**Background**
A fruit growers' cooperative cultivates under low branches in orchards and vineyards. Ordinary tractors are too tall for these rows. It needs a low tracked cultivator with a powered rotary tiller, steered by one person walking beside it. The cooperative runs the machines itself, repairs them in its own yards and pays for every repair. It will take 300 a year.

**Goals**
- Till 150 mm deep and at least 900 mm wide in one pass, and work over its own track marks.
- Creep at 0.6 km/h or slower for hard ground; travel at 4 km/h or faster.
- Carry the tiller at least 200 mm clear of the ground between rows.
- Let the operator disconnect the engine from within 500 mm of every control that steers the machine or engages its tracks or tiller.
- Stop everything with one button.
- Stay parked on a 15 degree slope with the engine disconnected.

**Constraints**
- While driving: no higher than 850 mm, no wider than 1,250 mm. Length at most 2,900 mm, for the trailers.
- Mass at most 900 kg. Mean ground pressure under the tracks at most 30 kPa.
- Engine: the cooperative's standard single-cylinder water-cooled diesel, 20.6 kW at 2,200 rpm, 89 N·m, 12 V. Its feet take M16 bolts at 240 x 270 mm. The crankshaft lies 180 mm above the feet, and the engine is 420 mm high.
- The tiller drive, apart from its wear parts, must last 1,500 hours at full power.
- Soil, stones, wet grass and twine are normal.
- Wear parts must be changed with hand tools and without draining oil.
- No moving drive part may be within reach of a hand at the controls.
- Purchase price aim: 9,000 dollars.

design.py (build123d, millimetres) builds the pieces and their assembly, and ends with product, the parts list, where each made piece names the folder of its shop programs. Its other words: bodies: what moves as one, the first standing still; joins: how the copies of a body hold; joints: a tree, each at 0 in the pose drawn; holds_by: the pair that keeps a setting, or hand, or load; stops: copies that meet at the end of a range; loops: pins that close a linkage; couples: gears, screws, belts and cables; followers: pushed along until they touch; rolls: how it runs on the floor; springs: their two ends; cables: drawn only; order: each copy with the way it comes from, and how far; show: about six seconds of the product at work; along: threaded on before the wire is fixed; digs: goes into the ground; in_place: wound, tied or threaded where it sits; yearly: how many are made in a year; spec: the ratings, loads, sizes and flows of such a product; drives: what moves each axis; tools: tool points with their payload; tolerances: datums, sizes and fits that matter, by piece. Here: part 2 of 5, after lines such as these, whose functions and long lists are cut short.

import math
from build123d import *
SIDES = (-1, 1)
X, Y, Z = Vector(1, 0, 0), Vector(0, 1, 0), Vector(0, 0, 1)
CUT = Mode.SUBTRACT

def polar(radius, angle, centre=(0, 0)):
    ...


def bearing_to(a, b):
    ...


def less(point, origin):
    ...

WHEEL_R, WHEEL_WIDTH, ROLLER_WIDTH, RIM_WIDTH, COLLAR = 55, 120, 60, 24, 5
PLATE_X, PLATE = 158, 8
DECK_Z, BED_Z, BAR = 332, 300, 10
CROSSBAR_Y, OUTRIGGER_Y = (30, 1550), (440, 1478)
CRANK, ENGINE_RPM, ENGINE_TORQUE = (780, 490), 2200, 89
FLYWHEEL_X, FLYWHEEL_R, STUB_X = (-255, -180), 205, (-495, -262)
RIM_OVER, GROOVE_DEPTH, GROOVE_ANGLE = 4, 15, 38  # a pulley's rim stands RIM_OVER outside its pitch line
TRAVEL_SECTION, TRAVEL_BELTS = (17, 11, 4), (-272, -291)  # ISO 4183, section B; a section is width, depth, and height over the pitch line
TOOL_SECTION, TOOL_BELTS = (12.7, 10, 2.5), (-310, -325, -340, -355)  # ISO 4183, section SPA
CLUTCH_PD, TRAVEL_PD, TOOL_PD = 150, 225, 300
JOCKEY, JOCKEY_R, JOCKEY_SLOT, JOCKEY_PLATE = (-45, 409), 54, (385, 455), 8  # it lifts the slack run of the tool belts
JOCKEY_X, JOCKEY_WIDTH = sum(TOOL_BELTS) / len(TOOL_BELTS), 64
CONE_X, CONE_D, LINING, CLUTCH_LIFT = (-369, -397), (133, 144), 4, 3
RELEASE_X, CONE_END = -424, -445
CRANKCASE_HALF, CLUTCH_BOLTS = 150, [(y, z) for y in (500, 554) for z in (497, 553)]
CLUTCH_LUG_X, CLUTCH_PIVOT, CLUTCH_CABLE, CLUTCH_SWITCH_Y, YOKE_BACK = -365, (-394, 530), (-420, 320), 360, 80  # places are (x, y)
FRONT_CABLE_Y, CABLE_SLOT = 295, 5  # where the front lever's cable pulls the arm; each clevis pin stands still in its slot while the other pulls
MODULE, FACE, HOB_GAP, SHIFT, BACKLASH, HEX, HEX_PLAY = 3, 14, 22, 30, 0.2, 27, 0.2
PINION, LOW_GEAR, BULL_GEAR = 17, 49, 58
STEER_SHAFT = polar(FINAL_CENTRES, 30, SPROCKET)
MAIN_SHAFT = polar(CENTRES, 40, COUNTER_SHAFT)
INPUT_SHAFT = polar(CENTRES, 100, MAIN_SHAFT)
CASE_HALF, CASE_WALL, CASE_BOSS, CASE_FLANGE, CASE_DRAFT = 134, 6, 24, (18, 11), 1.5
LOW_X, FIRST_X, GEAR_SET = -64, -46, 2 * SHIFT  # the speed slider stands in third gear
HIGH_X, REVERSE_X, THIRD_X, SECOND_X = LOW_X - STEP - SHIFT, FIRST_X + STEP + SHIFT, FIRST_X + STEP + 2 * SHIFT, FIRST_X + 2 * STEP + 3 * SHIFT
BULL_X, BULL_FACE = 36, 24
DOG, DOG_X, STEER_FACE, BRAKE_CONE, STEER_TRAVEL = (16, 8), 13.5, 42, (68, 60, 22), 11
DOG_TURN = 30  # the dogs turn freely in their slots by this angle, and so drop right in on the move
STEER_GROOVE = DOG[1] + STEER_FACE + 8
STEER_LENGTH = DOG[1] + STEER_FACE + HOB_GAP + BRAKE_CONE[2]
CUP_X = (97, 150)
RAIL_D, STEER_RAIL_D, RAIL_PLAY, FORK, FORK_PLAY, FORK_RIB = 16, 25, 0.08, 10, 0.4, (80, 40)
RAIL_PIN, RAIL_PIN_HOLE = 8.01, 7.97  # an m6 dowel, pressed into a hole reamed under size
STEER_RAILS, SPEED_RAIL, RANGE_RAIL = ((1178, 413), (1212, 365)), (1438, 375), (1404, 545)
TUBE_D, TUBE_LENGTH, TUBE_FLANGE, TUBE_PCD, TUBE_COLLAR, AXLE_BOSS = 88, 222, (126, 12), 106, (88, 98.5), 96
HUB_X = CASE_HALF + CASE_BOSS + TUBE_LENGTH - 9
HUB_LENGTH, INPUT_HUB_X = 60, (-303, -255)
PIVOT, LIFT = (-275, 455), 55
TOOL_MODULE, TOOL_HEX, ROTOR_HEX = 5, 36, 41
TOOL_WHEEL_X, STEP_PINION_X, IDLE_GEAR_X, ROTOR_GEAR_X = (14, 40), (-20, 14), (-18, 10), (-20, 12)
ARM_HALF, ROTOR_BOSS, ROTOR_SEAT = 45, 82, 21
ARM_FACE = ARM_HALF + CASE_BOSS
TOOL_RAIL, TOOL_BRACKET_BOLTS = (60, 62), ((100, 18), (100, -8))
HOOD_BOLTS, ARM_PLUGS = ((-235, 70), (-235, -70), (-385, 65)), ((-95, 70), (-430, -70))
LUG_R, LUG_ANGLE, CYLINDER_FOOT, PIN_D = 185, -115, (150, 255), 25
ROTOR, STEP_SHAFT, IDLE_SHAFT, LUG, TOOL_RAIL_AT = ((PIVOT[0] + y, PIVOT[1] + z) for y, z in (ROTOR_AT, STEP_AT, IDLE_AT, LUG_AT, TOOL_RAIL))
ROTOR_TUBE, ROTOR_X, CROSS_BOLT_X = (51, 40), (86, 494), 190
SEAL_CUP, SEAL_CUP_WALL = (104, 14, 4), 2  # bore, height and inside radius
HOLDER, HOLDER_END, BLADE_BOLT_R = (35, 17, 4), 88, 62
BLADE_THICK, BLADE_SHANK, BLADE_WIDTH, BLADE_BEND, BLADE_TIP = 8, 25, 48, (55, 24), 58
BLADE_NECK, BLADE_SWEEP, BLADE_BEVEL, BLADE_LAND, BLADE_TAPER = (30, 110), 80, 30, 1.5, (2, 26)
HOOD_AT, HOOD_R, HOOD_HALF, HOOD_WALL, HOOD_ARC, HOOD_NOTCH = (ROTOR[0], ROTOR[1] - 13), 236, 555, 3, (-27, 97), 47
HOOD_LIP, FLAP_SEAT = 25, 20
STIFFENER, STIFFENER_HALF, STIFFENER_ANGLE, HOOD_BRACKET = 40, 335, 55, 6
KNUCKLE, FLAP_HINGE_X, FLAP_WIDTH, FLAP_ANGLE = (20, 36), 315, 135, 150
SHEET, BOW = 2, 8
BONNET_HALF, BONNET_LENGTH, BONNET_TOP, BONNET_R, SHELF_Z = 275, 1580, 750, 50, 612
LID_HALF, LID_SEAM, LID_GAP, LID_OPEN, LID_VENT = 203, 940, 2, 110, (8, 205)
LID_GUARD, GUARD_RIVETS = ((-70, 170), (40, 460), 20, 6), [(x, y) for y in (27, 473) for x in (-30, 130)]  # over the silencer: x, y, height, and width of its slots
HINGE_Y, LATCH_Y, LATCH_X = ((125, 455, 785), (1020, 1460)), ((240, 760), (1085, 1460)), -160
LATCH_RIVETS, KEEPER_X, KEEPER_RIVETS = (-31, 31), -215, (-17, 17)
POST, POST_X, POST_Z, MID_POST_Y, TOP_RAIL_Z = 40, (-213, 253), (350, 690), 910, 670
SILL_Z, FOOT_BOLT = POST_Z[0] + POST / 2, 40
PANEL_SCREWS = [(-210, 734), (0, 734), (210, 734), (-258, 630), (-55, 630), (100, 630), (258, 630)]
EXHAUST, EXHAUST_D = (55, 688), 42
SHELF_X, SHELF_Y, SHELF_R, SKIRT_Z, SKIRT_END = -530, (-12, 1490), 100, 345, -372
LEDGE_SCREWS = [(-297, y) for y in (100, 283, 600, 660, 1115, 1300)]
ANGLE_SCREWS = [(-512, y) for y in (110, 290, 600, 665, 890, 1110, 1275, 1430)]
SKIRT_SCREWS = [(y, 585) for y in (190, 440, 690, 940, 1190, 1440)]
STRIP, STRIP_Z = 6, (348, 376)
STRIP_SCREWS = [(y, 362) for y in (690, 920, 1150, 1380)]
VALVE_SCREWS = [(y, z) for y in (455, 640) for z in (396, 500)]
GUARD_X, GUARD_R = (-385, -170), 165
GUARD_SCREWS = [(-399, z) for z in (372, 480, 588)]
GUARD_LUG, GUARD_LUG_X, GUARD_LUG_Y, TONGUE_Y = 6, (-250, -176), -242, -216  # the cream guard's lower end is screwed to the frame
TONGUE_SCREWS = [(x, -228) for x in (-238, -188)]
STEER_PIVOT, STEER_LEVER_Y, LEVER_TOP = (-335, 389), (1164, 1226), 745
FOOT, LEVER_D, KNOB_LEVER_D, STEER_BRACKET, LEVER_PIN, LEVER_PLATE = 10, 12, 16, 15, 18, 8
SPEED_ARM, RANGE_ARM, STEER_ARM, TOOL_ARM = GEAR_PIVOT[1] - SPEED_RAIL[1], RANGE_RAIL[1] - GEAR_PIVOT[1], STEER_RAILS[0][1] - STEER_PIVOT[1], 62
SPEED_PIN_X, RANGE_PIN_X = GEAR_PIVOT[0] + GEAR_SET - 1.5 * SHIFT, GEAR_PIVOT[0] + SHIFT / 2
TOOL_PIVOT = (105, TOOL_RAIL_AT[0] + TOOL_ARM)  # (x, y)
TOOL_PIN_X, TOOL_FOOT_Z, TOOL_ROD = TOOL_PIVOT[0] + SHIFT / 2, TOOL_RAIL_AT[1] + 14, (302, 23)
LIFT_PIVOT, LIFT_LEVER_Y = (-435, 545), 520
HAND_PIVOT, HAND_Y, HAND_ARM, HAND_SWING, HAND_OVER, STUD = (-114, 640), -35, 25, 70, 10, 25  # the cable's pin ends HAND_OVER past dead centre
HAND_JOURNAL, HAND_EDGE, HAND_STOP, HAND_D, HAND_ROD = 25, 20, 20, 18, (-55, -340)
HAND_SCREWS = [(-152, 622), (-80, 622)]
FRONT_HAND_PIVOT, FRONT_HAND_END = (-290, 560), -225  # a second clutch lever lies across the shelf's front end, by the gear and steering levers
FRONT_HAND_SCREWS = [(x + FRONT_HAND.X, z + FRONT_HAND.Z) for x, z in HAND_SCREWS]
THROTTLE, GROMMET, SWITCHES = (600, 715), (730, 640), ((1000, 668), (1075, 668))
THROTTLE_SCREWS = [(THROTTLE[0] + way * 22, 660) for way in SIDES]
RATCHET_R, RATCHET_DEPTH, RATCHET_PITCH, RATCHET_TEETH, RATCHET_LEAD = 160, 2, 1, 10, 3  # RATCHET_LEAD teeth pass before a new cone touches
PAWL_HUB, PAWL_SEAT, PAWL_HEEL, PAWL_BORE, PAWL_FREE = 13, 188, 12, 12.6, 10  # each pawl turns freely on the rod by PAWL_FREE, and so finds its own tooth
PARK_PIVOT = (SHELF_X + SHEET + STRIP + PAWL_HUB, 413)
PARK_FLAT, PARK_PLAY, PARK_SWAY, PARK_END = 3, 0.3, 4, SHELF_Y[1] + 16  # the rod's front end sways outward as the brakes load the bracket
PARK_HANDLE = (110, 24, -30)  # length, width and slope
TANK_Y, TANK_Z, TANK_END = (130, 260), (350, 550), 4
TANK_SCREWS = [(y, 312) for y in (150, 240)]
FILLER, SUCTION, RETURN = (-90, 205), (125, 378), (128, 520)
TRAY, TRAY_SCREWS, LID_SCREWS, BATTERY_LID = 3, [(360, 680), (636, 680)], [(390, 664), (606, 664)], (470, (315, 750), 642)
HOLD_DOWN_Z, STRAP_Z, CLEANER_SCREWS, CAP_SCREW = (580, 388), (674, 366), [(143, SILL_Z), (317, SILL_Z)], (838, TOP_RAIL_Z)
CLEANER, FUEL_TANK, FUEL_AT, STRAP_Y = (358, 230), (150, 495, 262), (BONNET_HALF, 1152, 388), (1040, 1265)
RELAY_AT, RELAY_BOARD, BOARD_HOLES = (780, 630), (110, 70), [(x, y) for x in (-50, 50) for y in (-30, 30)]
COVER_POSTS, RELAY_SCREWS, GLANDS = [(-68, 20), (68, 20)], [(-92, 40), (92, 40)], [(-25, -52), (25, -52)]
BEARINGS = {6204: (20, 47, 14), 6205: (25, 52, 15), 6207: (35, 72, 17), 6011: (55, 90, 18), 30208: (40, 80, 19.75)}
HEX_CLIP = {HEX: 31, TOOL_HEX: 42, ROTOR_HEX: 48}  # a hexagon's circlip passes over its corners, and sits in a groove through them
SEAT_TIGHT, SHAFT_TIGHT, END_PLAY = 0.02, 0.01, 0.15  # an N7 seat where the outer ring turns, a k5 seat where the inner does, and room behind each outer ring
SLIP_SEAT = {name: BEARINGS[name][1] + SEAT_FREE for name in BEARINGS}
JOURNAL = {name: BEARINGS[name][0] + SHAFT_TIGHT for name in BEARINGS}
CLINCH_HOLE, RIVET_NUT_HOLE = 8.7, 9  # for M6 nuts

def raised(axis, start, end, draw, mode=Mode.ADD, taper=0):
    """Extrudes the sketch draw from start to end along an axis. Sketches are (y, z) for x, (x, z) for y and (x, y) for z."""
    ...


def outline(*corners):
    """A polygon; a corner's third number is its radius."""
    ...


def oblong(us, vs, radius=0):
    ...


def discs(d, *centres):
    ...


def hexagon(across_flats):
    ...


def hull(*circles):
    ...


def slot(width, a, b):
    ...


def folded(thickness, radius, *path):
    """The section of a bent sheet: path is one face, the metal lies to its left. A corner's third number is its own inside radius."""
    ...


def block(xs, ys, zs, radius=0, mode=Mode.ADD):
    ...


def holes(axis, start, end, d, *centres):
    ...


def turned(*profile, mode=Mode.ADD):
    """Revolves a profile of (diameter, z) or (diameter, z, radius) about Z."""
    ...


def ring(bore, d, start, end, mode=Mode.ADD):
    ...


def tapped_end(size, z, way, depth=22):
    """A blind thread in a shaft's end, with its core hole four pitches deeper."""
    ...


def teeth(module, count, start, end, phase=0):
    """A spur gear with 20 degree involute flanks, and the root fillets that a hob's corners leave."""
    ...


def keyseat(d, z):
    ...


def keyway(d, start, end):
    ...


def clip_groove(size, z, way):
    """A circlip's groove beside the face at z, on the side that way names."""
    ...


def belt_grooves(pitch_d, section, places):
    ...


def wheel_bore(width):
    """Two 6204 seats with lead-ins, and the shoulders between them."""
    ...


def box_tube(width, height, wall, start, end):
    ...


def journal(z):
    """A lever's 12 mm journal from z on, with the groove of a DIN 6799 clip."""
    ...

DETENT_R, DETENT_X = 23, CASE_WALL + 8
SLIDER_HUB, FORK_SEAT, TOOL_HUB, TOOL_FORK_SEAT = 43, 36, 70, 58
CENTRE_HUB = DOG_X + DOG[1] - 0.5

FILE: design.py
def make_centre_gear():
    """Drives both steering pinions by the slots in its hub."""
    with BuildPart() as part:
        teeth(MODULE, BULL_GEAR, -BULL_FACE / 2, BULL_FACE / 2)
        ring(0, SLIDER_HUB, -CENTRE_HUB, CENTRE_HUB)
        holes("z", -CENTRE_HUB, CENTRE_HUB, 30)
        holes("z", -BULL_FACE, BULL_FACE, 36, *(polar(52, 30 + 60 * k) for k in range(6)))
        for way in SIDES:
            for angle in (0, DOG_TURN):
                raised("z", way * DOG_X, way * CENTRE_HUB, Rot(0, 0, angle) * oblong((-30, 30), (-DOG[0] / 2 - 0.25, DOG[0] / 2 + 0.25)), CUT)
    return part.part


def make_steering_pinion():
    """Two dogs at its inner end, a brake cone at its outer."""
    large, small, length = BRAKE_CONE
    with BuildPart() as part:
        turned((28, 0), (SLIDER_HUB, 0), (SLIDER_HUB, STEER_LENGTH - length), (large, STEER_LENGTH - length), (small, STEER_LENGTH), (39, STEER_LENGTH), (39, STEER_LENGTH - 18), (28, STEER_LENGTH - 18))
        teeth(MODULE, PINION, DOG[1], DOG[1] + STEER_FACE)
        holes("z", 0, STEER_LENGTH, 28)
        ring(FORK_SEAT, SLIDER_HUB + 1, STEER_GROOVE, STEER_GROOVE + FORK + FORK_PLAY, CUT)
        for way in SIDES:
            block((-30, 30), (way * DOG[0] / 2, way * 30), (0, DOG[1]), mode=CUT)
    return part.part


def make_brake_cup():
    """The steering shaft's bearing comes in through the cone. Its seat is sized last, once the cup is pressed into the case."""
    large, small, length = BRAKE_CONE
    cone = lambda x: small + (large - small) * (DOG_X + STEER_LENGTH + STEER_TRAVEL - x) / length
    mouth, throat, end, seat = CUP_X[0], CUP_X[0] + 25, CUP_X[1] + END_PLAY, SLIP_SEAT[6205]
    with BuildPart() as part:
        turned((cone(mouth), mouth), (78, mouth), (78, CASE_HALF - 4), (80.09, CASE_HALF - 4), (80.09, end - 1), (78, end), (seat, end), (seat, throat + 1), (seat + 2, throat), (cone(throat), throat))
    return part.part


STEER_SHOULDER = CUP_X[1] - BEARINGS[6205][2] - 3
STEER_SPRING = (DOG_X + STEER_LENGTH - 18, STEER_SHOULDER)


def make_steering_shaft():
    half = [(24, CUP_X[1]), (JOURNAL[6205], CUP_X[1] - 0.5), (JOURNAL[6205], STEER_SHOULDER), (27.92, STEER_SHOULDER), (27.92, DOG_X - 0.5), (30.04, DOG_X - 2.5)]
    with BuildPart() as part:
        turned((0, CUP_X[1]), *half, *((d, -z) for d, z in half[::-1]), (0, -CUP_X[1]))
    return part.part


def make_spring_seat():
    with BuildPart() as part:
        turned((25.25, 0), (38, 0), (38, 2), (33, 2), (33, 3), (25.25, 3))
    return part.part


def make_steering_spring():
    with BuildPart() as part:
        ring(30, 36, 0, STEER_SPRING[1] - STEER_SPRING[0])
    return part.part


def hex_shaft(across_flats, ends, clips, steps):
    """Hexagon bar between ends. clips: (face, side) of each circlip; steps: for each end, the (diameter, to) of its round lengths."""
    with BuildPart() as part:
        raised("z", *ends, hexagon(across_flats))
        for way, start, lengths in zip(SIDES, ends, steps):
            profile = [(0, start)]
            for d, end in lengths:
                profile += [(d, start), (d, end)]
                start = end
            if lengths:
                turned(*profile[:-1], (d, end - way * 0.5), (d - 1, end), (0, end))
        for face, way in clips:
            clip_groove(HEX_CLIP[across_flats], face, way)
    return part.part


def held(*gears):
    """A circlip on each side of each gear (start, width)."""
    return [(start + width * (way > 0), way) for start, width in gears for way in SIDES]


SHAFT_END = CASE_HALF + BEARINGS[6205][2]
INPUT_CLIPS = [(LOW_X + FACE + 1, 1)]  # stops the range slider in low
MAIN_CLIPS = held((HIGH_X, FACE), (LOW_X, FACE))
COUNTER_CLIPS = held((FIRST_X, FACE), (-FACE, 2 * FACE), (THIRD_X, FACE), (SECOND_X, FACE))
REVERSE_CLIPS = held((FIRST_X, FACE), (REVERSE_X, FACE))
BULL_CLIPS = held((BULL_X, BULL_FACE))
STEP_CLIPS = held((STEP_PINION_X[0], TOOL_WHEEL_X[1] - STEP_PINION_X[0]))
IDLE_CLIPS = held((IDLE_GEAR_X[0], IDLE_GEAR_X[1] - IDLE_GEAR_X[0]))
ROTOR_CLIPS = held((ROTOR_GEAR_X[0], ROTOR_GEAR_X[1] - ROTOR_GEAR_X[0]))
ARM_SHAFT_END = ARM_HALF + BEARINGS[6207][2]
TOOL_HUB_X = (-363, 9 - ARM_FACE - TUBE_LENGTH)
AXLE_KEY, INPUT_KEY, TOOL_KEY, CLUTCH_KEY = HUB_X + 30, INPUT_HUB_X[1] - 24, TOOL_HUB_X[1] - 32, -400


def lay_shaft(clips):
    return hex_shaft(HEX, (-CASE_HALF, CASE_HALF), clips, [[(JOURNAL[6205], way * SHAFT_END)] for way in SIDES])


def make_main_shaft():
    return lay_shaft(MAIN_CLIPS)


def make_counter_shaft():
    return lay_shaft(COUNTER_CLIPS)


def make_reverse_shaft():
    return lay_shaft(REVERSE_CLIPS)


def make_input_shaft():
    end = INPUT_HUB_X[0] + 1
    with BuildPart() as part:
        add(hex_shaft(HEX, (-CASE_HALF, CASE_HALF), INPUT_CLIPS, [[(JOURNAL[6205], -165), (24.8, INPUT_HUB_X[1]), (21.95, end)], [(JOURNAL[6205], SHAFT_END)]]))
        keyseat(22, INPUT_KEY)
        tapped_end(10, end, -1)
    return part.part


def make_half_axle():
    end, d, seat = HUB_X + HUB_LENGTH - 1, JOURNAL[6207], BEARINGS[6207][2]
    with BuildPart() as part:
        add(hex_shaft(TOOL_HEX, (BULL_X - 6, CASE_HALF), BULL_CLIPS, [[], [(d, CASE_HALF + seat), (34, HUB_X - seat), (d, HUB_X), (29.95, end)]]))
        keyseat(30, AXLE_KEY)
        tapped_end(10, end, 1)
    return part.part


def make_tool_shaft():
    end, d, seat = TOOL_HUB_X[0] + 1, JOURNAL[6207], BEARINGS[6207][2]
    with BuildPart() as part:
        add(hex_shaft(TOOL_HEX, (-ARM_HALF, ARM_HALF), [], [[(d, -ARM_SHAFT_END), (34, TOOL_HUB_X[1] + seat), (d, TOOL_HUB_X[1]), (29.95, end)], [(d, ARM_SHAFT_END)]]))
        keyseat(30, TOOL_KEY)
        tapped_end(10, end, -1)
    return part.part


def arm_shaft(clips):
    return hex_shaft(TOOL_HEX, (-ARM_HALF, ARM_HALF), clips, [[(JOURNAL[6207], way * ARM_SHAFT_END)] for way in SIDES])


def make_step_shaft():
    return arm_shaft(STEP_CLIPS)


def make_idle_shaft():
    return arm_shaft(IDLE_CLIPS)


def make_rotor_shaft():
    with BuildPart() as part:
        add(hex_shaft(ROTOR_HEX, (-ARM_HALF, ARM_HALF), ROTOR_CLIPS, [[(JOURNAL[30208], way * ROTOR_BOSS), (39.7, way * (CROSS_BOLT_X + 25))] for way in SIDES]))
        holes("x", -30, 30, 12.5, *((0, way * CROSS_BOLT_X) for way in SIDES))
    return part.part


def shift_fork(shaft, rail, seat, rail_d=RAIL_D):
    """Its horns lie in the slider's groove at the origin; the rail goes through its eye on +X."""
    reach = math.dist(shaft, rail)
    with BuildPart() as part:
        raised("z", 0, FORK, hull((0, 0, seat / 2 + 11), (reach, 0, rail_d / 2 + 9.5)))
        raised("z", 0, FORK, slot(seat + FORK_PLAY, (0, 0), (-seat, 0)), CUT)
        block((-seat, -10), (-seat, seat), (0, FORK), mode=CUT)
        holes("z", 0, FORK, rail_d + 0.2, (reach, 0))
    return part.part


def make_left_steering_fork():
    return shift_fork(STEER_SHAFT, STEER_RAILS[0], FORK_SEAT, STEER_RAIL_D)


def make_right_steering_fork():
    return shift_fork(STEER_SHAFT, STEER_RAILS[1], FORK_SEAT, STEER_RAIL_D)


def make_fork_rib():
    """Braces a steering fork against its rail, which lies on Z."""
    (along, depth), rail = FORK_RIB, (RAIL_PLAY - STEER_RAIL_D) / 2
    with BuildPart() as part:
        raised("y", -FORK / 2, FORK / 2, outline((rail, 0), (rail, -depth), (rail - 8, -depth), (rail - along, -5), (rail - along, 0)))
    return part.part


def make_speed_fork():
    return shift_fork(MAIN_SHAFT, SPEED_RAIL, FORK_SEAT)


def make_range_fork():
    return shift_fork(INPUT_SHAFT, RANGE_RAIL, FORK_SEAT)


def make_tool_fork():
    return shift_fork(PIVOT, TOOL_RAIL_AT, TOOL_FORK_SEAT)


def shift_rail(start, end, pin, notches=()):
    d = RAIL_D - RAIL_PLAY
    with BuildPart() as part:
        turned((0, start), (d - 2, start), (d, start + 1), (d, end - 1), (d - 2, end), (0, end))
        for z in notches:
            turned((d + 1, z - 3), (d - 3, z - 1), (d - 3, z + 1), (d + 1, z + 3), mode=CUT)
        holes("x", -RAIL_D, RAIL_D, RAIL_PIN_HOLE, (0, pin))
    return part.part


STEER_RAIL_END = CASE_HALF + CASE_BOSS + STEER_TRAVEL + 1


def make_steering_rail():
    """Thick where the fork's brake load bends it, thin where it passes the pulley."""
    d, start, end = STEER_RAIL_D - RAIL_PLAY, STEER_PIVOT[0] - 12, STEER_RAIL_END
    with BuildPart() as part:
        turned((0, start), (RAIL_D - 2, start), (RAIL_D, start + 1), (RAIL_D, -end - 8), (d, -end), (d, end - 1), (d - 2, end), (0, end))
        holes("x", -RAIL_D, RAIL_D, RAIL_PIN_HOLE, (0, STEER_PIVOT[0]))
    return part.part


def make_speed_rail():
    """A notch for first, reverse, third and second, and for the neutrals between them."""
    return shift_rail(SPEED_PIN_X - 12, CASE_HALF + GEAR_SET + 7, SPEED_PIN_X, [GEAR_SET - CASE_HALF - DETENT_X - k * SHIFT / 2 for k in range(7)])


def make_range_rail():
    return shift_rail(RANGE_PIN_X - 12, CASE_HALF + SHIFT + CASE_BOSS, RANGE_PIN_X, [k * SHIFT / 2 - CASE_HALF - DETENT_X for k in range(3)])


def make_tool_rail():
    return shift_rail(-ARM_FACE, TOOL_PIN_X + 12, TOOL_PIN_X, [ARM_HALF + DETENT_X + k * SHIFT for k in range(2)])


# ---------------------------------------------------------------- clutch and belts; z is the machine's x


def cone_d(x):
    return CONE_D[0] + (CONE_D[1] - CONE_D[0]) * (x - CONE_X[0]) / (CONE_X[1] - CONE_X[0])


CLUTCH_BEARINGS = (STUB_X[1] - BEARINGS[6207][2], CONE_X[0] + 7)


def make_clutch_pulley():
    inner, mouth, floor, (_, seat, width) = STUB_X[1] + 1, CONE_X[1] - 1, CLUTCH_BEARINGS[1] - 2, BEARINGS[6207]
    with BuildPart() as part:
        turned((seat + 1, inner), (CLUTCH_PD + 2 * RIM_OVER, inner), (CLUTCH_PD + 2 * RIM_OVER, mouth), (cone_d(mouth), mouth), (cone_d(floor - 2), floor - 2), (seat + 1, floor - 2), (seat, floor - 1.5),
               (seat, CLUTCH_BEARINGS[1] + width + 2 * END_PLAY), (64, CLUTCH_BEARINGS[1] + width + 2 * END_PLAY), (64, CLUTCH_BEARINGS[0]), (seat, CLUTCH_BEARINGS[0]), (seat, inner - 0.5))
        belt_grooves(CLUTCH_PD, TRAVEL_SECTION, TRAVEL_BELTS)
        belt_grooves(CLUTCH_PD, TOOL_SECTION, TOOL_BELTS)
    return part.part


def make_clutch_spacer():
    with BuildPart() as part:
        ring(36, 44, CLUTCH_BEARINGS[1] + BEARINGS[6207][2], CLUTCH_BEARINGS[0])
    return part.part


def make_clutch_cone():
    small, large = CONE_X
    with BuildPart() as part:
        turned((36, small), (CONE_D[0] - 2 * LINING, small), (CONE_D[1] - 2 * LINING, large), (62, large), (62, RELEASE_X), (55, RELEASE_X), (55, CONE_END - 1.5), (54, CONE_END - 2), (35, CONE_END - 2), (35, small - 0.5))
        clip_groove(55, RELEASE_X - BEARINGS[6011][2], -1)
        keyway(35, CONE_END - 2, small)
    return part.part


def make_clutch_lining():
    with BuildPart() as part:
        turned(*((d - 2 * LINING + 0.1, x) for d, x in zip(CONE_D, CONE_X)), *zip(CONE_D[::-1], CONE_X[::-1]))
    return part.part


def make_clutch_spring():
    with BuildPart() as part:
        ring(40, 53, 0, CONE_END - 2 - STUB_X[0])
    return part.part


YOKE_X, CLUTCH_BRACKET_Z = RELEASE_X + 1, CRANK[1] + FOOT / 2 + STUD


def make_clutch_fork():
    """The origin is on the crankshaft; its horns bear on the release bearing."""
    with BuildPart() as part:
        raised("z", 0, FORK, outline((12, -50, 6), (12, 50, 6), (-50, 50, 30), (-YOKE_BACK, 25), (-YOKE_BACK, -25), (-50, -50, 30)))
        raised("z", 0, FORK, slot(70, (0, 0), (50, 0)), CUT)
    return part.part

def make_clutch_arm():
    """Lies flat, so that it bends about its depth; the fork is welded into its nose, and either cable pulls its tail."""
    (x, y), (cx, cy), back = CLUTCH_PIVOT, CLUTCH_CABLE, CRANK[0] - YOKE_BACK
    with BuildPart() as part:
        raised("z", -FOOT / 2, FOOT / 2, outline((cx - CABLE_SLOT - 18, FRONT_CABLE_Y - 14, 10), (cx + 12, FRONT_CABLE_Y - 14, 10), (cx + 12, cy - 2), (x + 25, y, 60), (YOKE_X + FORK + 6, back),
                                                 (YOKE_X, back), (YOKE_X, back + 28), (YOKE_X - 14, back + 28, 5), (YOKE_X - 24, back - 5, 30), (x - 25, y, 60)))
        holes("z", -FOOT, FOOT, 12, CLUTCH_PIVOT)
        for pin in (cy, FRONT_CABLE_Y):
            raised("z", -FOOT, FOOT, slot(8.5, (cx, pin), (cx - CABLE_SLOT, pin)), CUT)
    return part.part


def make_clutch_bracket():
    """Stands out from the engine between the belts' runs, so that the fork keeps its place when the engine is slid."""
    (x, y), root, (rear, front) = CLUTCH_PIVOT, -CRANKCASE_HALF - BAR, (CLUTCH_BOLTS[0][0] - 13, CLUTCH_BOLTS[-1][0] + 13)
    with BuildPart() as part:
        raised("z", 0, LEVER_PLATE, outline((root, rear), (root, front), (x - 18, y + 20, 16), (x - 18, y - 30, 20), (CLUTCH_LUG_X - 16, CLUTCH_SWITCH_Y + 40, 20), (CLUTCH_LUG_X - 16, FRONT_CABLE_Y - 20, 5),
                                            (CLUTCH_LUG_X + 16, FRONT_CABLE_Y - 20, 10), (-295, rear - 20, 50)))
    return part.part


def make_clutch_foot():
    (rear, low), (front, high) = CLUTCH_BOLTS[0], CLUTCH_BOLTS[-1]
    with BuildPart() as part:
        raised("x", -BAR, 0, oblong((rear - 14, front + 14), (low - 15, high + 15), 8))
        holes("x", -BAR, 0, 11, *CLUTCH_BOLTS)
    return part.part


def make_clutch_lug():
    """Hangs under the bracket, and holds the cables' adjusters and the clutch switch."""
    rear, front = FRONT_CABLE_Y - 16, CLUTCH_SWITCH_Y + 18
    with BuildPart() as part:
        raised("x", -BAR, 0, outline((rear, CLUTCH_BRACKET_Z), (rear, CRANK[1] - 16, 10), (front, CRANK[1] - 16, 10), (front, CLUTCH_BRACKET_Z)))
        holes("x", -BAR, 0, 10, (CLUTCH_CABLE[1], CRANK[1]), (FRONT_CABLE_Y, CRANK[1]))
        holes("x", -BAR, 0, 12, (CLUTCH_SWITCH_Y, CRANK[1]))
    return part.part


def pulley_web(pitch_d, belts):
    """The room on one side of a pulley's web, as (diameter, distance from the web's middle)."""
    inside, half = pitch_d + 2 * (RIM_OVER - GROOVE_DEPTH - 6), len(belts) * (belts[0] - belts[1]) / 2 + 2
    return [(inside, half), (inside - 3, 4, 5), (60, 4, 5)]


def belt_pulley(pitch_d, section, belts, bore, hub, sleeve=None):
    middle, web = sum(belts) / len(belts), pulley_web(pitch_d, belts)
    rim = pitch_d + 2 * RIM_OVER
    inner = [(56, hub[1])] if not sleeve else [(56, hub[1] - 14), (sleeve, hub[1] - 14), (sleeve, hub[1] - 1), (sleeve - 2, hub[1])]
    with BuildPart() as part:
        turned((bore, hub[0]), (56, hub[0]), *((d, middle - z, *r) for d, z, *r in web[::-1]), (rim, middle - web[0][1]), (rim, middle + web[0][1]),
               *((d, middle + z, *r) for d, z, *r in web), *inner, (bore + 1, hub[1]), (bore, hub[1] - 0.5))
        belt_grooves(pitch_d, section, belts)
        keyway(bore, *hub)
    return part.part


def make_travel_pulley():
    return belt_pulley(TRAVEL_PD, TRAVEL_SECTION, TRAVEL_BELTS, 22, INPUT_HUB_X)


def make_tool_pulley():
    return belt_pulley(TOOL_PD, TOOL_SECTION, TOOL_BELTS, 30, TOOL_HUB_X, 45)


def make_jockey_pulley():
    recess = BEARINGS[6204][1] + 7
    half = [(recess, ROLLER_WIDTH / 2), (recess, JOCKEY_WIDTH / 2), (2 * JOCKEY_R - 2, JOCKEY_WIDTH / 2), (2 * JOCKEY_R, JOCKEY_WIDTH / 2 - 1)]
    with BuildPart() as part:
        turned((0, ROLLER_WIDTH / 2), *half, *((d, -z) for d, z in half[::-1]), (0, -ROLLER_WIDTH / 2))
        wheel_bore(ROLLER_WIDTH)
    return part.part


TRAVEL_BELT_LINE = [(*CRANK, CLUTCH_PD / 2), (*INPUT_SHAFT, TRAVEL_PD / 2)]
TOOL_BELT_LINE = [(*CRANK, CLUTCH_PD / 2), (*PIVOT, TOOL_PD / 2), (*JOCKEY, -JOCKEY_R - TOOL_SECTION[2])]


def v_belt(section, circles):
    width, depth, over = section
    path, narrow = hull(*circles).wire(), width / 2 - depth * math.tan(math.radians(GROOVE_ANGLE / 2))
    outward = (path % 0).cross(Z) * (1 if ((path % 0).cross(Z)).dot(path @ 0 - path.center()) > 0 else -1)
    with BuildPart() as part:
        with BuildSketch(Plane(path @ 0, x_dir=outward, z_dir=path % 0)):
            add(outline((over, -width / 2), (over, width / 2), (over - depth, narrow), (over - depth, -narrow)))
        sweep(path=path)
    return part.part


def make_travel_belt():
    return v_belt(TRAVEL_SECTION, TRAVEL_BELT_LINE)


def make_tool_belt():
    return v_belt(TOOL_SECTION, TOOL_BELT_LINE)


# ---------------------------------------------------------------- rotor and hood


def make_rotor_tube():
    with BuildPart() as part:
        ring(ROTOR_TUBE[1], ROTOR_TUBE[0], 0, ROTOR_X[1] - ROTOR_X[0])
        holes("x", -30, 30, 12.5, (0, CROSS_BOLT_X - ROTOR_X[0]))
    return part.part


def make_seal_cup():
    """Turns with the rotor and reaches over the arm's boss, to keep grass and twine off the seal."""
    (bore, height, radius), wall, hole = SEAL_CUP, SEAL_CUP_WALL, ROTOR_TUBE[1] + 1
    with BuildPart() as part:
        turned((hole, 0), (bore + 2 * wall, 0, radius + wall), (bore + 2 * wall, height), (bore, height), (bore, wall, radius), (hole, wall))
    return part.part


def make_blade_holder():
    with BuildPart() as part:
        box_tube(*HOLDER, 20, HOLDER_END)
        holes("y", -HOLDER[1], HOLDER[1], ROTOR_TUBE[0])
        holes("y", -HOLDER[1], HOLDER[1], 10.5, (0, BLADE_BOLT_R))
    return part.part


BLADE_CENTRE = (BLADE_NECK[1], BLADE_SHANK / 2 - BLADE_SWEEP)


def blade_blank():
    """The shank lies along X from the rotor's axis; the edge sweeps back, and the tip bends toward +Z."""
    (root, neck), (cx, cy), half, (angle, radius) = BLADE_NECK, BLADE_CENTRE, BLADE_SHANK / 2, BLADE_BEND
    outer, t = cx + BLADE_SWEEP, BLADE_THICK
    inner, hollow, bend = outer - BLADE_WIDTH, -half - cy, Axis((0, cy, t + radius), -X)
    with BuildPart() as part:
        with BuildSketch():
            with BuildLine():
                Polyline((inner - hollow, -half), (root, -half), (root, half), (neck, half))
                RadiusArc((neck, half), (outer, cy), BLADE_SWEEP)
                Line((outer, cy), (inner, cy))
                RadiusArc((inner, cy), (inner - hollow, -half), -hollow)
            make_face()
            with Locations((BLADE_BOLT_R, 0)):
                Circle(5.25, mode=CUT)
        extrude(amount=t)
        with BuildSketch(Plane.XZ.offset(-cy)) as section:
            add(oblong((inner, outer), (0, t)))
        revolve(axis=bend, revolution_arc=angle)
        with BuildSketch(Plane((0, *polar(t + radius, -90 - angle, (cy, t + radius))), x_dir=X, z_dir=(0, *polar(1, 90 - angle)))):
            add(outline((inner, 0), (outer, 0), (outer - BLADE_TAPER[1], -BLADE_TIP), (inner + BLADE_TAPER[0], -BLADE_TIP)))
        extrude(amount=t)
    return part.part


def make_right_blade():
    (cx, cy), t = BLADE_CENTRE, BLADE_THICK
    with BuildPart() as part:
        add(blade_blank())
        with BuildSketch(Plane((cx, cy, 0), x_dir=X, z_dir=-Y)):
            add(outline((BLADE_SWEEP, t - BLADE_LAND), (BLADE_SWEEP, 0), (BLADE_SWEEP - (t - BLADE_LAND) / math.tan(math.radians(BLADE_BEVEL)), 0)))
        revolve(axis=Axis((cx, cy, 0), Z), revolution_arc=90, mode=CUT)
    return part.part


def make_left_blade():
    with BuildPart() as part:
        add(make_right_blade())
        mirror(about=Plane.XY, mode=Mode.REPLACE)
    return part.part


HOOD_PATH = [polar(HOOD_LIP, HOOD_ARC[0] - 90, polar(HOOD_R, HOOD_ARC[0])),
             polar(HOOD_R / math.cos(math.radians((HOOD_ARC[1] - HOOD_ARC[0]) / 2)), sum(HOOD_ARC) / 2),
             polar(HOOD_LIP, HOOD_ARC[1] + 90, polar(HOOD_R, HOOD_ARC[1]))]


def make_hood():
    notch = ARM_FACE + HOOD_BRACKET
    with BuildPart() as part:
        raised("x", HOOD_WALL - HOOD_HALF, HOOD_HALF - HOOD_WALL, folded(HOOD_WALL, HOOD_R - HOOD_WALL, *HOOD_PATH))
        raised("x", -notch, notch, outline((0, 0), polar(2 * HOOD_R, HOOD_ARC[0] - 15), polar(2 * HOOD_R, HOOD_NOTCH)), CUT)
    return part.part


def make_hood_end():
    with BuildPart() as part:
        raised("x", -HOOD_WALL / 2, HOOD_WALL / 2, outline(HOOD_PATH[0], (*HOOD_PATH[1], HOOD_R), HOOD_PATH[2]))
    return part.part


def make_hood_stiffener():
    with BuildPart() as part:
        box_tube(STIFFENER, STIFFENER, 3, -STIFFENER_HALF, STIFFENER_HALF)
    return part.part


def make_hood_bracket():
    under = lambda r: polar(STIFFENER / 2, STIFFENER_ANGLE - 90, polar(r, STIFFENER_ANGLE))
    bolts = [less(bolt, less(HOOD_AT, PIVOT)) for bolt in HOOD_BOLTS]
    with BuildPart() as part:
        raised("x", -HOOD_BRACKET / 2, HOOD_BRACKET / 2, outline((310, -82, 15), (310, 108, 20), under(HOOD_R + STIFFENER - 3), under(HOOD_R + 5), polar(HOOD_R + 4, HOOD_NOTCH - 1), polar(HOOD_R - 15, HOOD_NOTCH - 1),
                                                                 (110, 101, 15), (110, 55, 15), (190, -7, 30), (205, -110, 10)))
        holes("x", -HOOD_BRACKET, HOOD_BRACKET, 13.5, *bolts)
    return part.part


def make_flap():
    d, length = KNUCKLE
    with BuildPart() as part:
        raised("z", -HOOD_WALL / 2, HOOD_WALL / 2, outline((-HOOD_HALF, d / 2 + 4), (HOOD_HALF, d / 2 + 4), (HOOD_HALF, d / 2 + FLAP_WIDTH, 5), (-HOOD_HALF, d / 2 + FLAP_WIDTH, 5)))
        for side in SIDES:
            block((side * FLAP_HINGE_X - length / 2 + 1, side * FLAP_HINGE_X + length / 2 - 1), (d / 2, d), (-HOOD_WALL / 2, HOOD_WALL / 2))
    return part.part


def make_knuckle():
    with BuildPart() as part:
        ring(10.5, KNUCKLE[0], -KNUCKLE[1] / 2, KNUCKLE[1] / 2)
    return part.part


CYLINDER_PIN_HALF = 28.2


def make_cylinder_pin():
    end = CYLINDER_PIN_HALF + 5
    with BuildPart() as part:
        turned((0, -end), (PIN_D - 2, -end), (PIN_D - 0.1, 1 - end), (PIN_D - 0.1, end - 1), (PIN_D - 2, end), (0, end))
        for way in SIDES:
            clip_groove(25, way * CYLINDER_PIN_HALF, way)
    return part.part


# ---------------------------------------------------------------- levers; each foot has its pivot at the origin


def lever_foot(xs, ys, *slots):
    with BuildPart() as part:
        block(xs, ys, (-FOOT / 2, FOOT / 2), 6)
        holes("z", -FOOT, FOOT, 12)
        for a, b in slots:
            raised("z", -FOOT, FOOT, slot(8.2, a, b), CUT)
    return part.part


STEER_FOOT_TOP, SPEED_FOOT_TOP, RANGE_FOOT_TOP = 200, 110, 80
STEER_SLANT = 25  # a steering foot's slot stands square to its rail when the brake is on
STEER_SWING = STEER_SLANT + math.degrees(math.atan(STEER_TRAVEL / STEER_ARM) - math.asin(STEER_ARM * math.sin(math.radians(STEER_SLANT)) / math.hypot(STEER_TRAVEL, STEER_ARM)))


def make_steering_foot():
    """Its tail is bevelled where it swings toward the travel pulley."""
    tail, slots = -STEER_ARM - 21, [[polar(way * along, 90 - STEER_SLANT, (0, way * STEER_ARM)) for along in (-1, 5)] for way in SIDES]
    lead, root = PAWL_SEAT - STEER_SWING + (RATCHET_LEAD + 1) * RATCHET_PITCH, RATCHET_R - RATCHET_DEPTH
    ratchet = [polar(r, lead - (k + 1) * RATCHET_PITCH) for k in range(RATCHET_TEETH) for r in (RATCHET_R, root)]
    with BuildPart() as part:
        add(lever_foot((-16, 16), (tail, STEER_FOOT_TOP), *slots))
        raised("z", -FOOT, FOOT, outline((16, -16), (4, tail), (16, tail)), CUT)
        raised("z", -FOOT / 2, FOOT / 2, outline((-12, -25), (-16, -25), (-16, -12, 8), polar(root, lead), *ratchet, (-16, 28, 8), (-16, 42), (-12, 42)))
    return part.part


PARK_BUSH_HALF = (STEER_LEVER_Y[1] - STEER_LEVER_Y[0] - LEVER_PLATE) / 2 - PARK_PLAY
PAWL_NOSE = [less(polar(RATCHET_R + out, PAWL_SEAT - back * RATCHET_PITCH, STEER_PIVOT), PARK_PIVOT) for out, back in ((PAWL_HEEL - RATCHET_DEPTH, 0), (-RATCHET_DEPTH, 0), (3, 2))]
PAWL_BACK = bearing_to((0, 0), PAWL_NOSE[0]) - math.degrees(math.acos(PAWL_HUB / math.hypot(*PAWL_NOSE[0])))
PAWL_SWING = PAWL_BACK + 180


def make_parking_pawl():
    """Drawn in its tooth, where the load draws it in. Let go, it hangs with its back on the guard strip."""
    (heel, tip, throat), flat = PAWL_NOSE, oblong((-PAWL_BORE, PAWL_BORE), (-PAWL_BORE, PARK_FLAT))
    with BuildPart() as part:
        with BuildSketch():
            Circle(PAWL_HUB)
            add(outline(polar(PAWL_HUB, PAWL_BACK), (*heel, 3), (*tip, 0.2), (*throat, 5), polar(PAWL_HUB / 2, 0)))
            for turn in (0, PAWL_FREE):
                add(discs(PAWL_BORE) & Rot(0, 0, PAWL_SWING + turn) * flat, mode=CUT)
        extrude(amount=LEVER_PLATE / 2, both=True)
    return part.part


def make_parking_bush():
    """Pressed into the steering bracket."""
    bore, seat, nose, half = LEVER_D + 0.2, LEVER_PIN + 0.04, LEVER_PIN - 0.5, PARK_BUSH_HALF
    with BuildPart() as part:
        turned((bore, -half), (seat, -half), (seat, STEER_BRACKET / 2), (nose, STEER_BRACKET / 2 + 1), (nose, half), (bore, half))
    return part.part


PARK_CLIP, PARK_SHOULDER = (y + way * (LEVER_PLATE / 2 + PARK_PLAY) for y, way in zip(STEER_LEVER_Y, SIDES))


def make_parking_rod():
    """Along Z, which is the machine's y. Its flat turns the pawls, which lie between the flat's end and a DIN 6799 clip."""
    end = PARK_CLIP - 5
    with BuildPart() as part:
        turned((0, end), (LEVER_D - 1, end), (LEVER_D, end + 0.5), (LEVER_D, PARK_END), (0, PARK_END))
        ring(9, LEVER_D + 1, PARK_CLIP - 1.15, PARK_CLIP, CUT)
        block((PARK_FLAT, LEVER_D), (-LEVER_D, LEVER_D), (end, PARK_SHOULDER), mode=CUT)
    return part.part


def make_parking_handle():
    """Ahead of the side guard, under the front clutch lever."""
    length, width, slope = PARK_HANDLE
    with BuildPart() as part:
        raised("z", 0, LEVER_PLATE, slot(width, (0, 0), polar(length, slope)))
        holes("z", 0, LEVER_PLATE, LEVER_D + 0.2)
    return part.part


def make_speed_foot():
    return lever_foot((-16, 16), (-SPEED_ARM - 26, SPEED_FOOT_TOP), ((0, 1 - SPEED_ARM), (0, -SPEED_ARM - 11)))


def make_range_foot():
    return lever_foot((-16, 16), (-16, RANGE_FOOT_TOP), ((0, RANGE_ARM - 1), (0, RANGE_ARM + 4)))


def make_tool_foot():
    return lever_foot((-16, 16), (-TOOL_ARM - 18, 18), ((0, 1 - TOOL_ARM), (0, -TOOL_ARM - 4)))


HAND_PIN = polar(HAND_ARM, 90 + HAND_SWING - HAND_OVER)
HAND_STOP_AT = polar((HAND_EDGE + HAND_STOP / 2) / math.cos(math.radians(HAND_SWING / 2)), -90 - HAND_SWING / 2)


def make_hand_foot():
    """Its lower edge meets the one stop at both ends of its swing."""
    with BuildPart() as part:
        block((HAND_ROD[0], 8 - HAND_STOP_AT[0]), (-HAND_EDGE, HAND_PIN[1] + 13), (-FOOT / 2, FOOT / 2), 6)
        holes("z", -FOOT, FOOT, HAND_JOURNAL)
        holes("z", -FOOT, FOOT, 10, HAND_PIN)
    return part.part


HAND_SHOULDER = -HAND_Y - FOOT / 2 - LEVER_PLATE


def make_hand_stud():
    d, end = HAND_JOURNAL - 0.08, HAND_SHOULDER + FOOT + 4
    with BuildPart() as part:
        turned((0, 0), (32, 0), (32, HAND_SHOULDER - 0.1), (d, HAND_SHOULDER - 0.1), (d, end - 0.5), (d - 1, end), (0, end))
        clip_groove(HAND_JOURNAL, HAND_SHOULDER + FOOT + 0.2, 1)
    return part.part


def make_hand_stop():
    return plain_rod(HAND_STOP, HAND_SHOULDER + FOOT)


def make_cable_sleeve():
    """The clutch cable's eye turns on it."""
    with BuildPart() as part:
        ring(10.25, 16, 0, FOOT)
    return part.part


def plain_rod(d, length):
    with BuildPart() as part:
        Cylinder(d / 2, length, align=(Align.CENTER, Align.CENTER, Align.MIN))
    return part.part


STEER_ROD, SPEED_ROD, RANGE_ROD, LIFT_ROD = LEVER_TOP - STEER_PIVOT[1] - STEER_FOOT_TOP - 5, 153, 74, 195


def make_steering_lever():
    return plain_rod(LEVER_D, STEER_ROD)


def make_speed_lever():
    return plain_rod(LEVER_D, SPEED_ROD)


def make_range_lever():
    with BuildPart() as part:
        ring(0, KNOB_LEVER_D, 0, RANGE_ROD)
        tapped_end(10, RANGE_ROD, 1, 18)
    return part.part


def make_hand_lever():
    return plain_rod(HAND_D, HAND_ROD[0] - HAND_ROD[1])


def make_front_hand_lever():
    """Its grip ends inside the side guard's line."""
    return plain_rod(HAND_D, HAND_ROD[0] - FRONT_HAND_END)


def make_tool_lever():
    with BuildPart() as part:
        ring(0, KNOB_LEVER_D, -10, TOOL_ROD[0])
        tapped_end(10, TOOL_ROD[0], 1, 18)
        split(bisect_by=Plane.XY.rotated((0, -TOOL_ROD[1], 0)), keep=Keep.TOP)
    return part.part


LIFT_HEX = (14, 20)


def make_lift_lever():
    """Its hexagon is drawn tight onto the valve's rocker, and takes the bending off the thread."""
    flats, height = LIFT_HEX
    with BuildPart() as part:
        turned((0, -16), (8, -16), (10, -15), (10, -3), (7.7, -3), (7.7, 0), (LEVER_D, 0), (LEVER_D, LIFT_ROD - 1), (LEVER_D - 2, LIFT_ROD), (0, LIFT_ROD))
        raised("z", 0, height, hexagon(flats))
    return part.part


def make_lever_stud():
    with BuildPart() as part:
        turned((0, 0), (20, 0), (20, STUD - 0.1), *journal(STUD - 0.1))
    return part.part


def make_tool_lever_bracket():
    top = TOOL_FOOT_Z - STUD - PIVOT[1]
    with BuildPart() as part:
        raised("y", 82, 142, folded(LEVER_PLATE, 2 * LEVER_PLATE, (TOOL_PIVOT[0] + 20, top), (ARM_FACE, top), (ARM_FACE, -22)))
        holes("x", ARM_FACE, ARM_FACE + LEVER_PLATE, 9, *TOOL_BRACKET_BOLTS)
    return part.part


HAND_CABLE, HAND_FLANGE_Z = (HAND_PIVOT[0], HAND_Y - FOOT / 2 - 7), 570


def make_hand_bracket():
    with BuildPart() as part:
        raised("x", -165, -66, folded(LEVER_PLATE, 2 * LEVER_PLATE, (HAND_CABLE[1] - 15, HAND_FLANGE_Z), (0, HAND_FLANGE_Z), (0, HAND_PIVOT[1] + 22)))
        holes("y", -LEVER_PLATE, 0, 6.6, *HAND_SCREWS)
        holes("z", HAND_FLANGE_Z, HAND_FLANGE_Z + LEVER_PLATE, 10, HAND_CABLE)
    return part.part


# ---------------------------------------------------------------- bonnet, shelf and guards

PANEL_Z, LID_Z = SHELF_Z - SHEET, BONNET_TOP - SHEET
RAIL_Y = (CROSSBAR_Y[0] + POST / 2, CROSSBAR_Y[1] - POST / 2)
TOP_RAIL_SCREWS = [*TRAY_SCREWS, *LID_SCREWS, CAP_SCREW, *((y, STRAP_Z[0]) for y in STRAP_Y)]
SILL_SCREWS = [*CLEANER_SCREWS, *((y, STRAP_Z[1]) for y in STRAP_Y)]
INNER_SCREWS = [(RELAY_AT[0] - u, RELAY_AT[1] + v) for u, v in RELAY_SCREWS]


def bonnet_section(inset, bottom):
    half, top = BONNET_HALF - inset, BONNET_TOP - inset
    return outline((-half, bottom), (half, bottom), (half, top, BONNET_R - inset), (-half, top, BONNET_R - inset))


def make_post():
    with BuildPart() as part:
        box_tube(POST, POST, 2, 0, POST_Z[1] - POST_Z[0])
    return part.part


def make_middle_post():
    with BuildPart() as part:
        box_tube(POST, POST, 2, 0, TOP_RAIL_Z - SILL_Z - POST)
    return part.part


def make_post_foot():
    with BuildPart() as part:
        block((-25, FOOT_BOLT + 13), (-26, 26), (0, POST_Z[0] - DECK_Z - BAR), 5)
        holes("z", 0, BAR, 11, (FOOT_BOLT - 2, 0))
        holes("z", 0, BAR, 12)  # drains the post
    return part.part


def side_rail(level, outer, inner=()):
    """Along Z, which is the machine's y; X is the machine's x, and Y points down."""
    with BuildPart() as part:
        box_tube(POST, POST, 3, *RAIL_Y)
        holes("x", 0, POST, RIVET_NUT_HOLE, *((level - z, y) for y, z in outer))
        if inner:
            holes("x", -POST, 0, RIVET_NUT_HOLE, *((level - z, y) for y, z in inner))
    return part.part


def make_sill():
    return side_rail(SILL_Z, SILL_SCREWS)


def make_top_rail():
    return side_rail(TOP_RAIL_Z, TOP_RAIL_SCREWS, INNER_SCREWS)


def end_bow(*more):
    with BuildPart() as part:
        raised("y", 0, BOW, bonnet_section(SHEET, SHELF_Z))
        raised("y", 0, BOW, oblong((-190, 230), (648, 722), 20), CUT)
        holes("y", 0, BOW, 6, *PANEL_SCREWS, *more)
    return part.part


def make_rear_bow():
    return end_bow(*HAND_SCREWS)


def make_front_bow():
    """An ear runs down the left post, welded to it, and carries the front clutch lever's bracket."""
    (x, z), outer, inner = FRONT_HAND_PIVOT, POST_X[0] - POST / 2 - 5, POST_X[0] + POST / 2 + 5
    end, low, high = x - 53, z - 45, z + 22
    with BuildPart() as part:
        add(end_bow())
        raised("y", 0, BOW, outline((inner, SHELF_Z), (outer, SHELF_Z), (outer, high, 8), (end, high, 8), (end, low, 8), (inner, low, 8)))
        holes("y", 0, BOW, 6, *FRONT_HAND_SCREWS)
    return part.part


def make_middle_bow():
    with BuildPart() as part:
        raised("y", -BOW / 2, BOW / 2, bonnet_section(SHEET, POST_Z[1]))
        raised("y", -BOW, BOW, oblong((-225, 225), (POST_Z[1] - 30, 720), 20), CUT)
    return part.part


def bonnet_side(side):
    path = [(side * BONNET_HALF, PANEL_Z), (side * BONNET_HALF, BONNET_TOP), (side * (LID_HALF + LID_GAP), BONNET_TOP)]
    raised("y", SHEET, BONNET_LENGTH - SHEET, folded(SHEET, BONNET_R - SHEET, *path[::side]))


def make_bonnet_left():
    with BuildPart() as part:
        bonnet_side(-1)
        holes("x", -BONNET_HALF, SHEET - BONNET_HALF, 20.5, *SWITCHES)
        holes("x", -BONNET_HALF, SHEET - BONNET_HALF, 6.6, *THROTTLE_SCREWS)
        holes("x", -BONNET_HALF, SHEET - BONNET_HALF, 16, GROMMET)
        holes("z", LID_Z, BONNET_TOP, 4.2, *((KEEPER_X, y + v) for pair in LATCH_Y for y in pair for v in KEEPER_RIVETS))
    return part.part


def make_bonnet_right():
    with BuildPart() as part:
        bonnet_side(1)
        holes("x", BONNET_HALF - SHEET, BONNET_HALF, RIVET_NUT_HOLE, *TOP_RAIL_SCREWS)
    return part.part


def lid(rear, front, latches):
    block((-LID_HALF, LID_HALF), (rear, front), (0, SHEET), 3)
    holes("z", 0, SHEET, 4.2, *((LATCH_X + u, y) for y in latches for u in LATCH_RIVETS))


def make_rear_lid():
    with BuildPart() as part:
        lid(SHEET + LID_GAP / 2, LID_SEAM - LID_GAP / 2, LATCH_Y[0])
        block((-58, 132), (500, 830), (0, SHEET), 15, CUT)
        holes("z", 0, SHEET, 100, LID_VENT)
        holes("z", 0, SHEET, 4.2, *GUARD_RIVETS)
    return part.part


def make_lid_guard():
    """Stands on the rear lid by its two ends; air passes through its slots and under its sides, but no finger reaches the hot lid."""
    (left, right), (rear, front), top, gap = LID_GUARD
    with BuildPart() as part:
        raised("x", left + 5, right - 5, folded(SHEET, SHEET, (front + 20, SHEET), (front, SHEET), (front, top), (rear, top), (rear, SHEET), (rear - 20, SHEET)))
        raised("y", rear + 5, front - 5, folded(SHEET, SHEET, (right, gap), (right, top), (left, top), (left, gap)))
        for y in range(rear + 30, front - 29, 20):
            for x in (left + 20, right - 110):
                raised("z", top - SHEET, top, slot(gap, (x, y), (x + 90, y)), CUT)
        holes("z", 0, SHEET, 4.2, *GUARD_RIVETS)
    return part.part


def make_front_lid():
    with BuildPart() as part:
        lid(LID_SEAM + LID_GAP / 2, BONNET_LENGTH - SHEET - LID_GAP / 2, LATCH_Y[1])
    return part.part


def make_rear_panel():
    with BuildPart() as part:
        raised("x", -BONNET_HALF, BONNET_HALF, folded(SHEET, SHEET, (0, BONNET_TOP), (0, PANEL_Z - 4), (-68, 566)))
        raised("y", -80, SHEET, bonnet_section(0, 550), Mode.INTERSECT)
        block((-BONNET_HALF, -60), (-80, SHEET), (550, PANEL_Z), mode=CUT)
        raised("y", 0, SHEET, slot(62, (EXHAUST[0] - 5, EXHAUST[1]), (EXHAUST[0] + 32, EXHAUST[1])), CUT)
        holes("y", 0, SHEET, 6.6, *PANEL_SCREWS, *HAND_SCREWS)
    return part.part


def make_front_panel():
    with BuildPart() as part:
        raised("y", 0, SHEET, bonnet_section(0, PANEL_Z))
        holes("y", 0, SHEET, 6.6, *PANEL_SCREWS)
        for x in range(-160, 161, 40):  # cooling air
            raised("y", 0, SHEET, slot(16, (x, 665), (x, 705)), CUT)
    return part.part


LEDGE_X, ANGLE_X = (-315, SHEET - BONNET_HALF), SHELF_X + SHEET


def make_shelf_ledge():
    with BuildPart() as part:
        block(LEDGE_X, (SHEET, SHELF_Y[1] - 4), (-4, 0))
        holes("z", -4, 0, CLINCH_HOLE, *LEDGE_SCREWS)
    return part.part


def make_shelf_angle():
    """Its corner is on Z, which is the machine's y; X is the machine's x, and Y points down."""
    with BuildPart() as part:
        raised("z", SHELF_Y[0] + SHELF_R, SHELF_Y[1] - 6, outline((0, 0), (40, 0), (40, 3), (3, 3), (3, 40), (0, 40)))
        holes("y", 0, 3, CLINCH_HOLE, *((x - ANGLE_X, y) for x, y in ANGLE_SCREWS))
        holes("x", 0, 3, CLINCH_HOLE, *((PANEL_Z - z, y) for y, z in SKIRT_SCREWS))
    return part.part


def make_shelf_rib():
    with BuildPart() as part:
        raised("y", -2, 2, outline((LEDGE_X[0], 0), (ANGLE_X + 40, 0), (ANGLE_X + 40, -3), (ANGLE_X + 3, -3), (ANGLE_X + 3, -30), (LEDGE_X[1], -26), (LEDGE_X[1], -4), (LEDGE_X[0], -4)))
    return part.part


def make_shelf():
    inner, (rear, front) = -BONNET_HALF - 0.5, SHELF_Y
    with BuildPart() as part:
        raised("z", 0, SHEET, outline((inner, rear), (inner, front), (SHELF_X, front, 4), (SHELF_X, rear, SHELF_R)))
        block((-475, -320), (1345, 1472), (0, SHEET), 8, CUT)
        for start, end, y in (*((-478, -326, y) for y in STEER_LEVER_Y), (LIFT_PIVOT[0] - 18, LIFT_PIVOT[0] + 18, LIFT_LEVER_Y)):
            raised("z", 0, SHEET, slot(LEVER_D + 4, (start, y), (end, y)), CUT)
        holes("z", 0, SHEET, 6.6, *LEDGE_SCREWS, *ANGLE_SCREWS)
    return part.part


def make_side_guard():
    rear, front = SHELF_Y
    with BuildPart() as part:
        raised("z", SKIRT_Z, PANEL_Z, folded(SHEET, SHEET, (-BONNET_HALF - 5, front), (SHELF_X, front), (SHELF_X, rear, SHELF_R - SHEET), (SKIRT_END, rear)))
        holes("x", SHELF_X, ANGLE_X, 6.6, *SKIRT_SCREWS, *STRIP_SCREWS)
        holes("x", SHELF_X, ANGLE_X, 9, *VALVE_SCREWS)
        holes("y", rear, rear + SHEET, CLINCH_HOLE, *GUARD_SCREWS)
        raised("y", front - SHEET, front, slot(LEVER_D + 2, PARK_PIVOT, less(PARK_PIVOT, (PARK_SWAY, 0))), CUT)  # steadies the parking rod
    return part.part


def make_guard_strip():
    with BuildPart() as part:
        raised("x", 0, STRIP, oblong((OUTRIGGER_Y[0] - 10, OUTRIGGER_Y[1] + 6), STRIP_Z, 3))
        holes("x", 0, STRIP, 6, *STRIP_SCREWS)
    return part.part

def make_belt_guard():
    """The flat side of the cream guard, with its flange."""
    x, y, (py, pz) = GUARD_X[0] + SHEET, SHELF_Y[0], PIVOT
    with BuildPart() as part:
        raised("z", pz - GUARD_R, pz + GUARD_R, folded(SHEET, SHEET, (x, py - GUARD_R), (x, y), (x - 30, y)))
        raised("x", x - 30, x, slot(2 * GUARD_R, PIVOT, (0, pz)), Mode.INTERSECT)
        raised("x", x - 30, x, outline((py + 15, pz - GUARD_R), (-170, 310), (y - 10, SKIRT_Z + 7), (0, SKIRT_Z + 7), (0, pz - GUARD_R)), CUT)
        holes("y", y - SHEET, y, 6.6, *GUARD_SCREWS)
    return part.part


def make_belt_guard_band():
    """A tongue at its lower end lies under the frame's lug."""
    py, pz = PIVOT
    end, low = py + 15, pz - GUARD_R
    with BuildPart() as part:
        raised("x", GUARD_X[0] + SHEET, GUARD_X[1], slot(2 * GUARD_R, PIVOT, (0, pz)))
        raised("x", *GUARD_X, slot(2 * (GUARD_R - SHEET), PIVOT, (0, pz)), CUT)
        raised("x", *GUARD_X, outline((end, 0), (end, pz), (SHELF_Y[0] - 4, pz), (SHELF_Y[0] - 4, BONNET_TOP), (300, BONNET_TOP), (300, 0)), CUT)
        raised("z", low, low + SHEET, outline((GUARD_X[0] + SHEET, end), (GUARD_X[1], end), (GUARD_X[1], TONGUE_Y, 5), (GUARD_LUG_X[0], TONGUE_Y, 5)))
        holes("z", low, low + SHEET, 6.6, *TONGUE_SCREWS)
    return part.part


TAIL_PIPE, TAIL_BEND, TAIL_SCREW = (115, 25), (60, 2 * EXHAUST_D), 20


def make_tail_pipe():
    """Runs along Z from the silencer, then bends toward X."""
    angle, radius = TAIL_BEND
    with BuildPart() as part:
        with BuildLine(Plane.XZ) as path:
            straight = Line((0, 0), (0, TAIL_PIPE[0]))
            bend = CenterArc((radius, TAIL_PIPE[0]), radius, 180, -angle)
            Line(bend @ 1, bend @ 1 + (bend % 1) * TAIL_PIPE[1])
        with BuildSketch():
            Circle(EXHAUST_D / 2)
            Circle(EXHAUST_D / 2 - 2, mode=CUT)
        sweep(path=path.line)
        holes("y", 0, EXHAUST_D, 6.6, (0, TAIL_SCREW))
    return part.part


# ---------------------------------------------------------------- oil tank

TANK_HALF = PLATE_X - TANK_END


def make_tank_body():
    (rear, front), (bottom, top) = TANK_Y, TANK_Z
    with BuildPart() as part:
        raised("x", -TANK_HALF, TANK_HALF, folded(SHEET, SHEET, (rear, top), (rear, bottom), (front, bottom)))
        holes("y", rear, rear + SHEET, 22, RETURN)
    return part.part


def make_tank_top():
    (rear, front), (bottom, top) = TANK_Y, TANK_Z
    with BuildPart() as part:
        raised("x", -TANK_HALF, TANK_HALF, folded(SHEET, SHEET, (front, bottom + SHEET), (front, top), (rear + SHEET, top)))
        holes("y", front - SHEET, front, 22, SUCTION)
        holes("z", top - SHEET, top, 22, FILLER)
    return part.part


def make_tank_end():
    with BuildPart() as part:
        raised("x", -TANK_END / 2, TANK_END / 2, oblong((TANK_Y[0] - 4, TANK_Y[1] + 4), (TANK_SCREWS[0][1] - 16, TANK_Z[1] + 4), 5))
        holes("x", -TANK_END, TANK_END, 9, *TANK_SCREWS)
    return part.part


SOCKET = 16


def make_tank_socket():
    with BuildPart() as part:
        ring(20, 32, 0, SOCKET)
    return part.part
